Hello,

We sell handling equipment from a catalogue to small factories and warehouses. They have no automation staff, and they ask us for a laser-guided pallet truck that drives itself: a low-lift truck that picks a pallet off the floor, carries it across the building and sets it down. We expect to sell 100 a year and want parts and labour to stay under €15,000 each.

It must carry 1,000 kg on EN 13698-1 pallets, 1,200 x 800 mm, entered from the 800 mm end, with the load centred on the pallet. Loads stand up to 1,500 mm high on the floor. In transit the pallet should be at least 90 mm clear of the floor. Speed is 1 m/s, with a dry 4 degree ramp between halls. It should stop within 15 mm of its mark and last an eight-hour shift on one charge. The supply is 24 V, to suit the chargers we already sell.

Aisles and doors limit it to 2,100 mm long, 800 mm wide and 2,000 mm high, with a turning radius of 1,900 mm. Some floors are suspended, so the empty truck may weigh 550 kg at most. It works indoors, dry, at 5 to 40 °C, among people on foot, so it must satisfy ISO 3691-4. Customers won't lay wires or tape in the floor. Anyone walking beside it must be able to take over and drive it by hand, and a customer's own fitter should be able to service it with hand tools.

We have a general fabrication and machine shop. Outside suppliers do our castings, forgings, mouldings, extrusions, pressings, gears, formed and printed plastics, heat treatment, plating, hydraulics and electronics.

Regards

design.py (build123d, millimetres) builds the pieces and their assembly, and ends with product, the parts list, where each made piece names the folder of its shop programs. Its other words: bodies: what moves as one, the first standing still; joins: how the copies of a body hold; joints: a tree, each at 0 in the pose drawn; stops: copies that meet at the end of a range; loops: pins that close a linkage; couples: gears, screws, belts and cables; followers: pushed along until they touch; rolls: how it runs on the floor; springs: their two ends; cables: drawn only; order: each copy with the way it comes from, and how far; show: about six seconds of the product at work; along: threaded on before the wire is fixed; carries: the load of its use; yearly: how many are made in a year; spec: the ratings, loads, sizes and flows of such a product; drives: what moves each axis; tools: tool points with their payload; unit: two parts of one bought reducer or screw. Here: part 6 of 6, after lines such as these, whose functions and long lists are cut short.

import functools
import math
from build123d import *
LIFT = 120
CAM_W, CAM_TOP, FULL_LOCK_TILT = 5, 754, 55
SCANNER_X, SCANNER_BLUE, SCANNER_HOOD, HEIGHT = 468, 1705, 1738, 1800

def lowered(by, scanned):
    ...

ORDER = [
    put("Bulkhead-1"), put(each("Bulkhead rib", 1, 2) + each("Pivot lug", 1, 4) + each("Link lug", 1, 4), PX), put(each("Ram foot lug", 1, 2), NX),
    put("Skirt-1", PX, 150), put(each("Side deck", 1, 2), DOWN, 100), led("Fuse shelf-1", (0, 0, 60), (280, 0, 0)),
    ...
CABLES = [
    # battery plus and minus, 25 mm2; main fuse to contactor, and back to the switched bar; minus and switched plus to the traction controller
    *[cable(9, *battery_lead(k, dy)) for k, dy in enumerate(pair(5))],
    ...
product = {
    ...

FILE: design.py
    # Rails. Battery bar: 24 V from the battery's plug, in 25 mm2. The charger takes the same plug.
    #        Power: battery bar, 160 A fuse, main contactor, switched bar; 140 A, 300 A peak.
    #        Control: battery bar, ahead of the contactor, 10 A fuse, key switch and isolated converter, 24 V 8 A, in two cores of 1.5 mm2. The output board makes its own 5 V, 0.1 A.
    # Traction motor, 75 A, 190 A peak: traction controller (250 A), three 16 mm2 leads. Its brake, 1 A, and encoder: one eight-core cable to the safety
    # controller, which switches both poles of the brake, watches the speed and passes the encoder on.
    # The brake's 200 N m needs a tyre friction of 0.43 laden, and stops the truck at 1.2 m/s2; empty the wheel may slide, and the stop is shorter.
    # Steering motor, 21 A, 42 A peak, and its encoder: 30 A fuse, steering drive (60 A), one hybrid cable of 4 mm2.
    # Its brake, 0.4 A, is fed through that drive from the output for its safe torque off, and so closes whenever the torque is cut.
    # Pump motor, 45 A, 70 A peak: 63 A fuse, its start contactor, two 10 mm2 leads. That contactor's coil and the lowering valve, 0.7 A each: output board,
    # in series with an output of the safety controller, two-core cables.
    # Tower lamp, spotlight and buzzer, 0.4 A in all: output board, a cable each. The board takes its orders from the vehicle controller by RS-485.
    # Steering and lift switches and angle sensor: input module, a cable each. CAN joins vehicle controller, input module, safety controller, tiller and both drives.
    # Navigation scanner with its motor, 1.3 A, touchscreen and network unit: navigation computer, supply and Ethernet. There is no fan.
    # Safety controller, inputs: bumper and four strips with the gap's ribbons, each loop watched by its 8.2 k resistor for touch, break and short; the obstacle scanner's two OSSDs;
    # tip and load sensors; mode switch; the start button's second contact, as its reset; tilt sensor and belly button, each on two cores of the tiller's cable;
    # the safety relay's two contacts; the contactor's mirror contact, which bars a restart if it has welded.
    # Outputs: safe torque off of each drive, brake, main contactor, pump contactor, lowering valve. The key feed precharges both drives before the contactor closes.
    # Emergency stop: either stop button opens the safety relay; that, or a touched edge, opens all six outputs until the start button is pressed
    # and let go: its first contact resets the relay, its second the controller.
    # Protective stop: the scanner's field, or a tip sensor when the forks lead, ramps the drive down, then torque goes off and the brake closes; the contactor
    # stays in, and the truck goes on 2 s after the way is clear. Forks first, speed is held to 0.3 m/s; the buzzer sounds then, and while the lift moves.
    # Hand mode mutes only the tip sensors, and holds the speed to 0.3 m/s. Drive end first, the scanner keeps a field 150 beyond the bumper and its corners; the laden
    # stop takes 67, with 0.1 s to react. The truck drives only while the throttle is held and the tiller is 20 to 70 degrees down; either, let go, sets the brake.
    # Belly button: travel toward the operator is cut at once, and the truck runs forks first while it is pressed; any other motion after 0.3 s sets the brake.
    # Release: with an edge still pressed, hand mode and start held down let the truck creep away from that edge at 0.1 m/s, and the lift move; a stop button bars this.
    "cables": CABLES,
    "order": ORDER,
    "show": [
        *[lowered(LIFT * k / 4, 180 * k) for k in (1, 2, 3, 4)],
        {"move": {"travel": -300, "scanner": 1440}, "seconds": 1.2},
        *[lowered(LIFT * k / 4, 2160 - 180 * k) for k in (3, 2, 1, 0)],
        {"move": {"travel": 0, "scanner": 2880}, "seconds": 1.2},
        {"move": {"tiller tilt": FULL_LOCK_TILT}, "seconds": 0.6},
        {"move": {"tiller swivel": 90, "steering": 90}, "seconds": 1},
        {"move": {"tiller swivel": 0, "steering": 0}, "seconds": 1},
        {"move": {"tiller tilt": 0}, "seconds": 0.6}],
    "spec": {"size": [1800, 700, HEIGHT], "grams": 440000, "volts": 24},
}
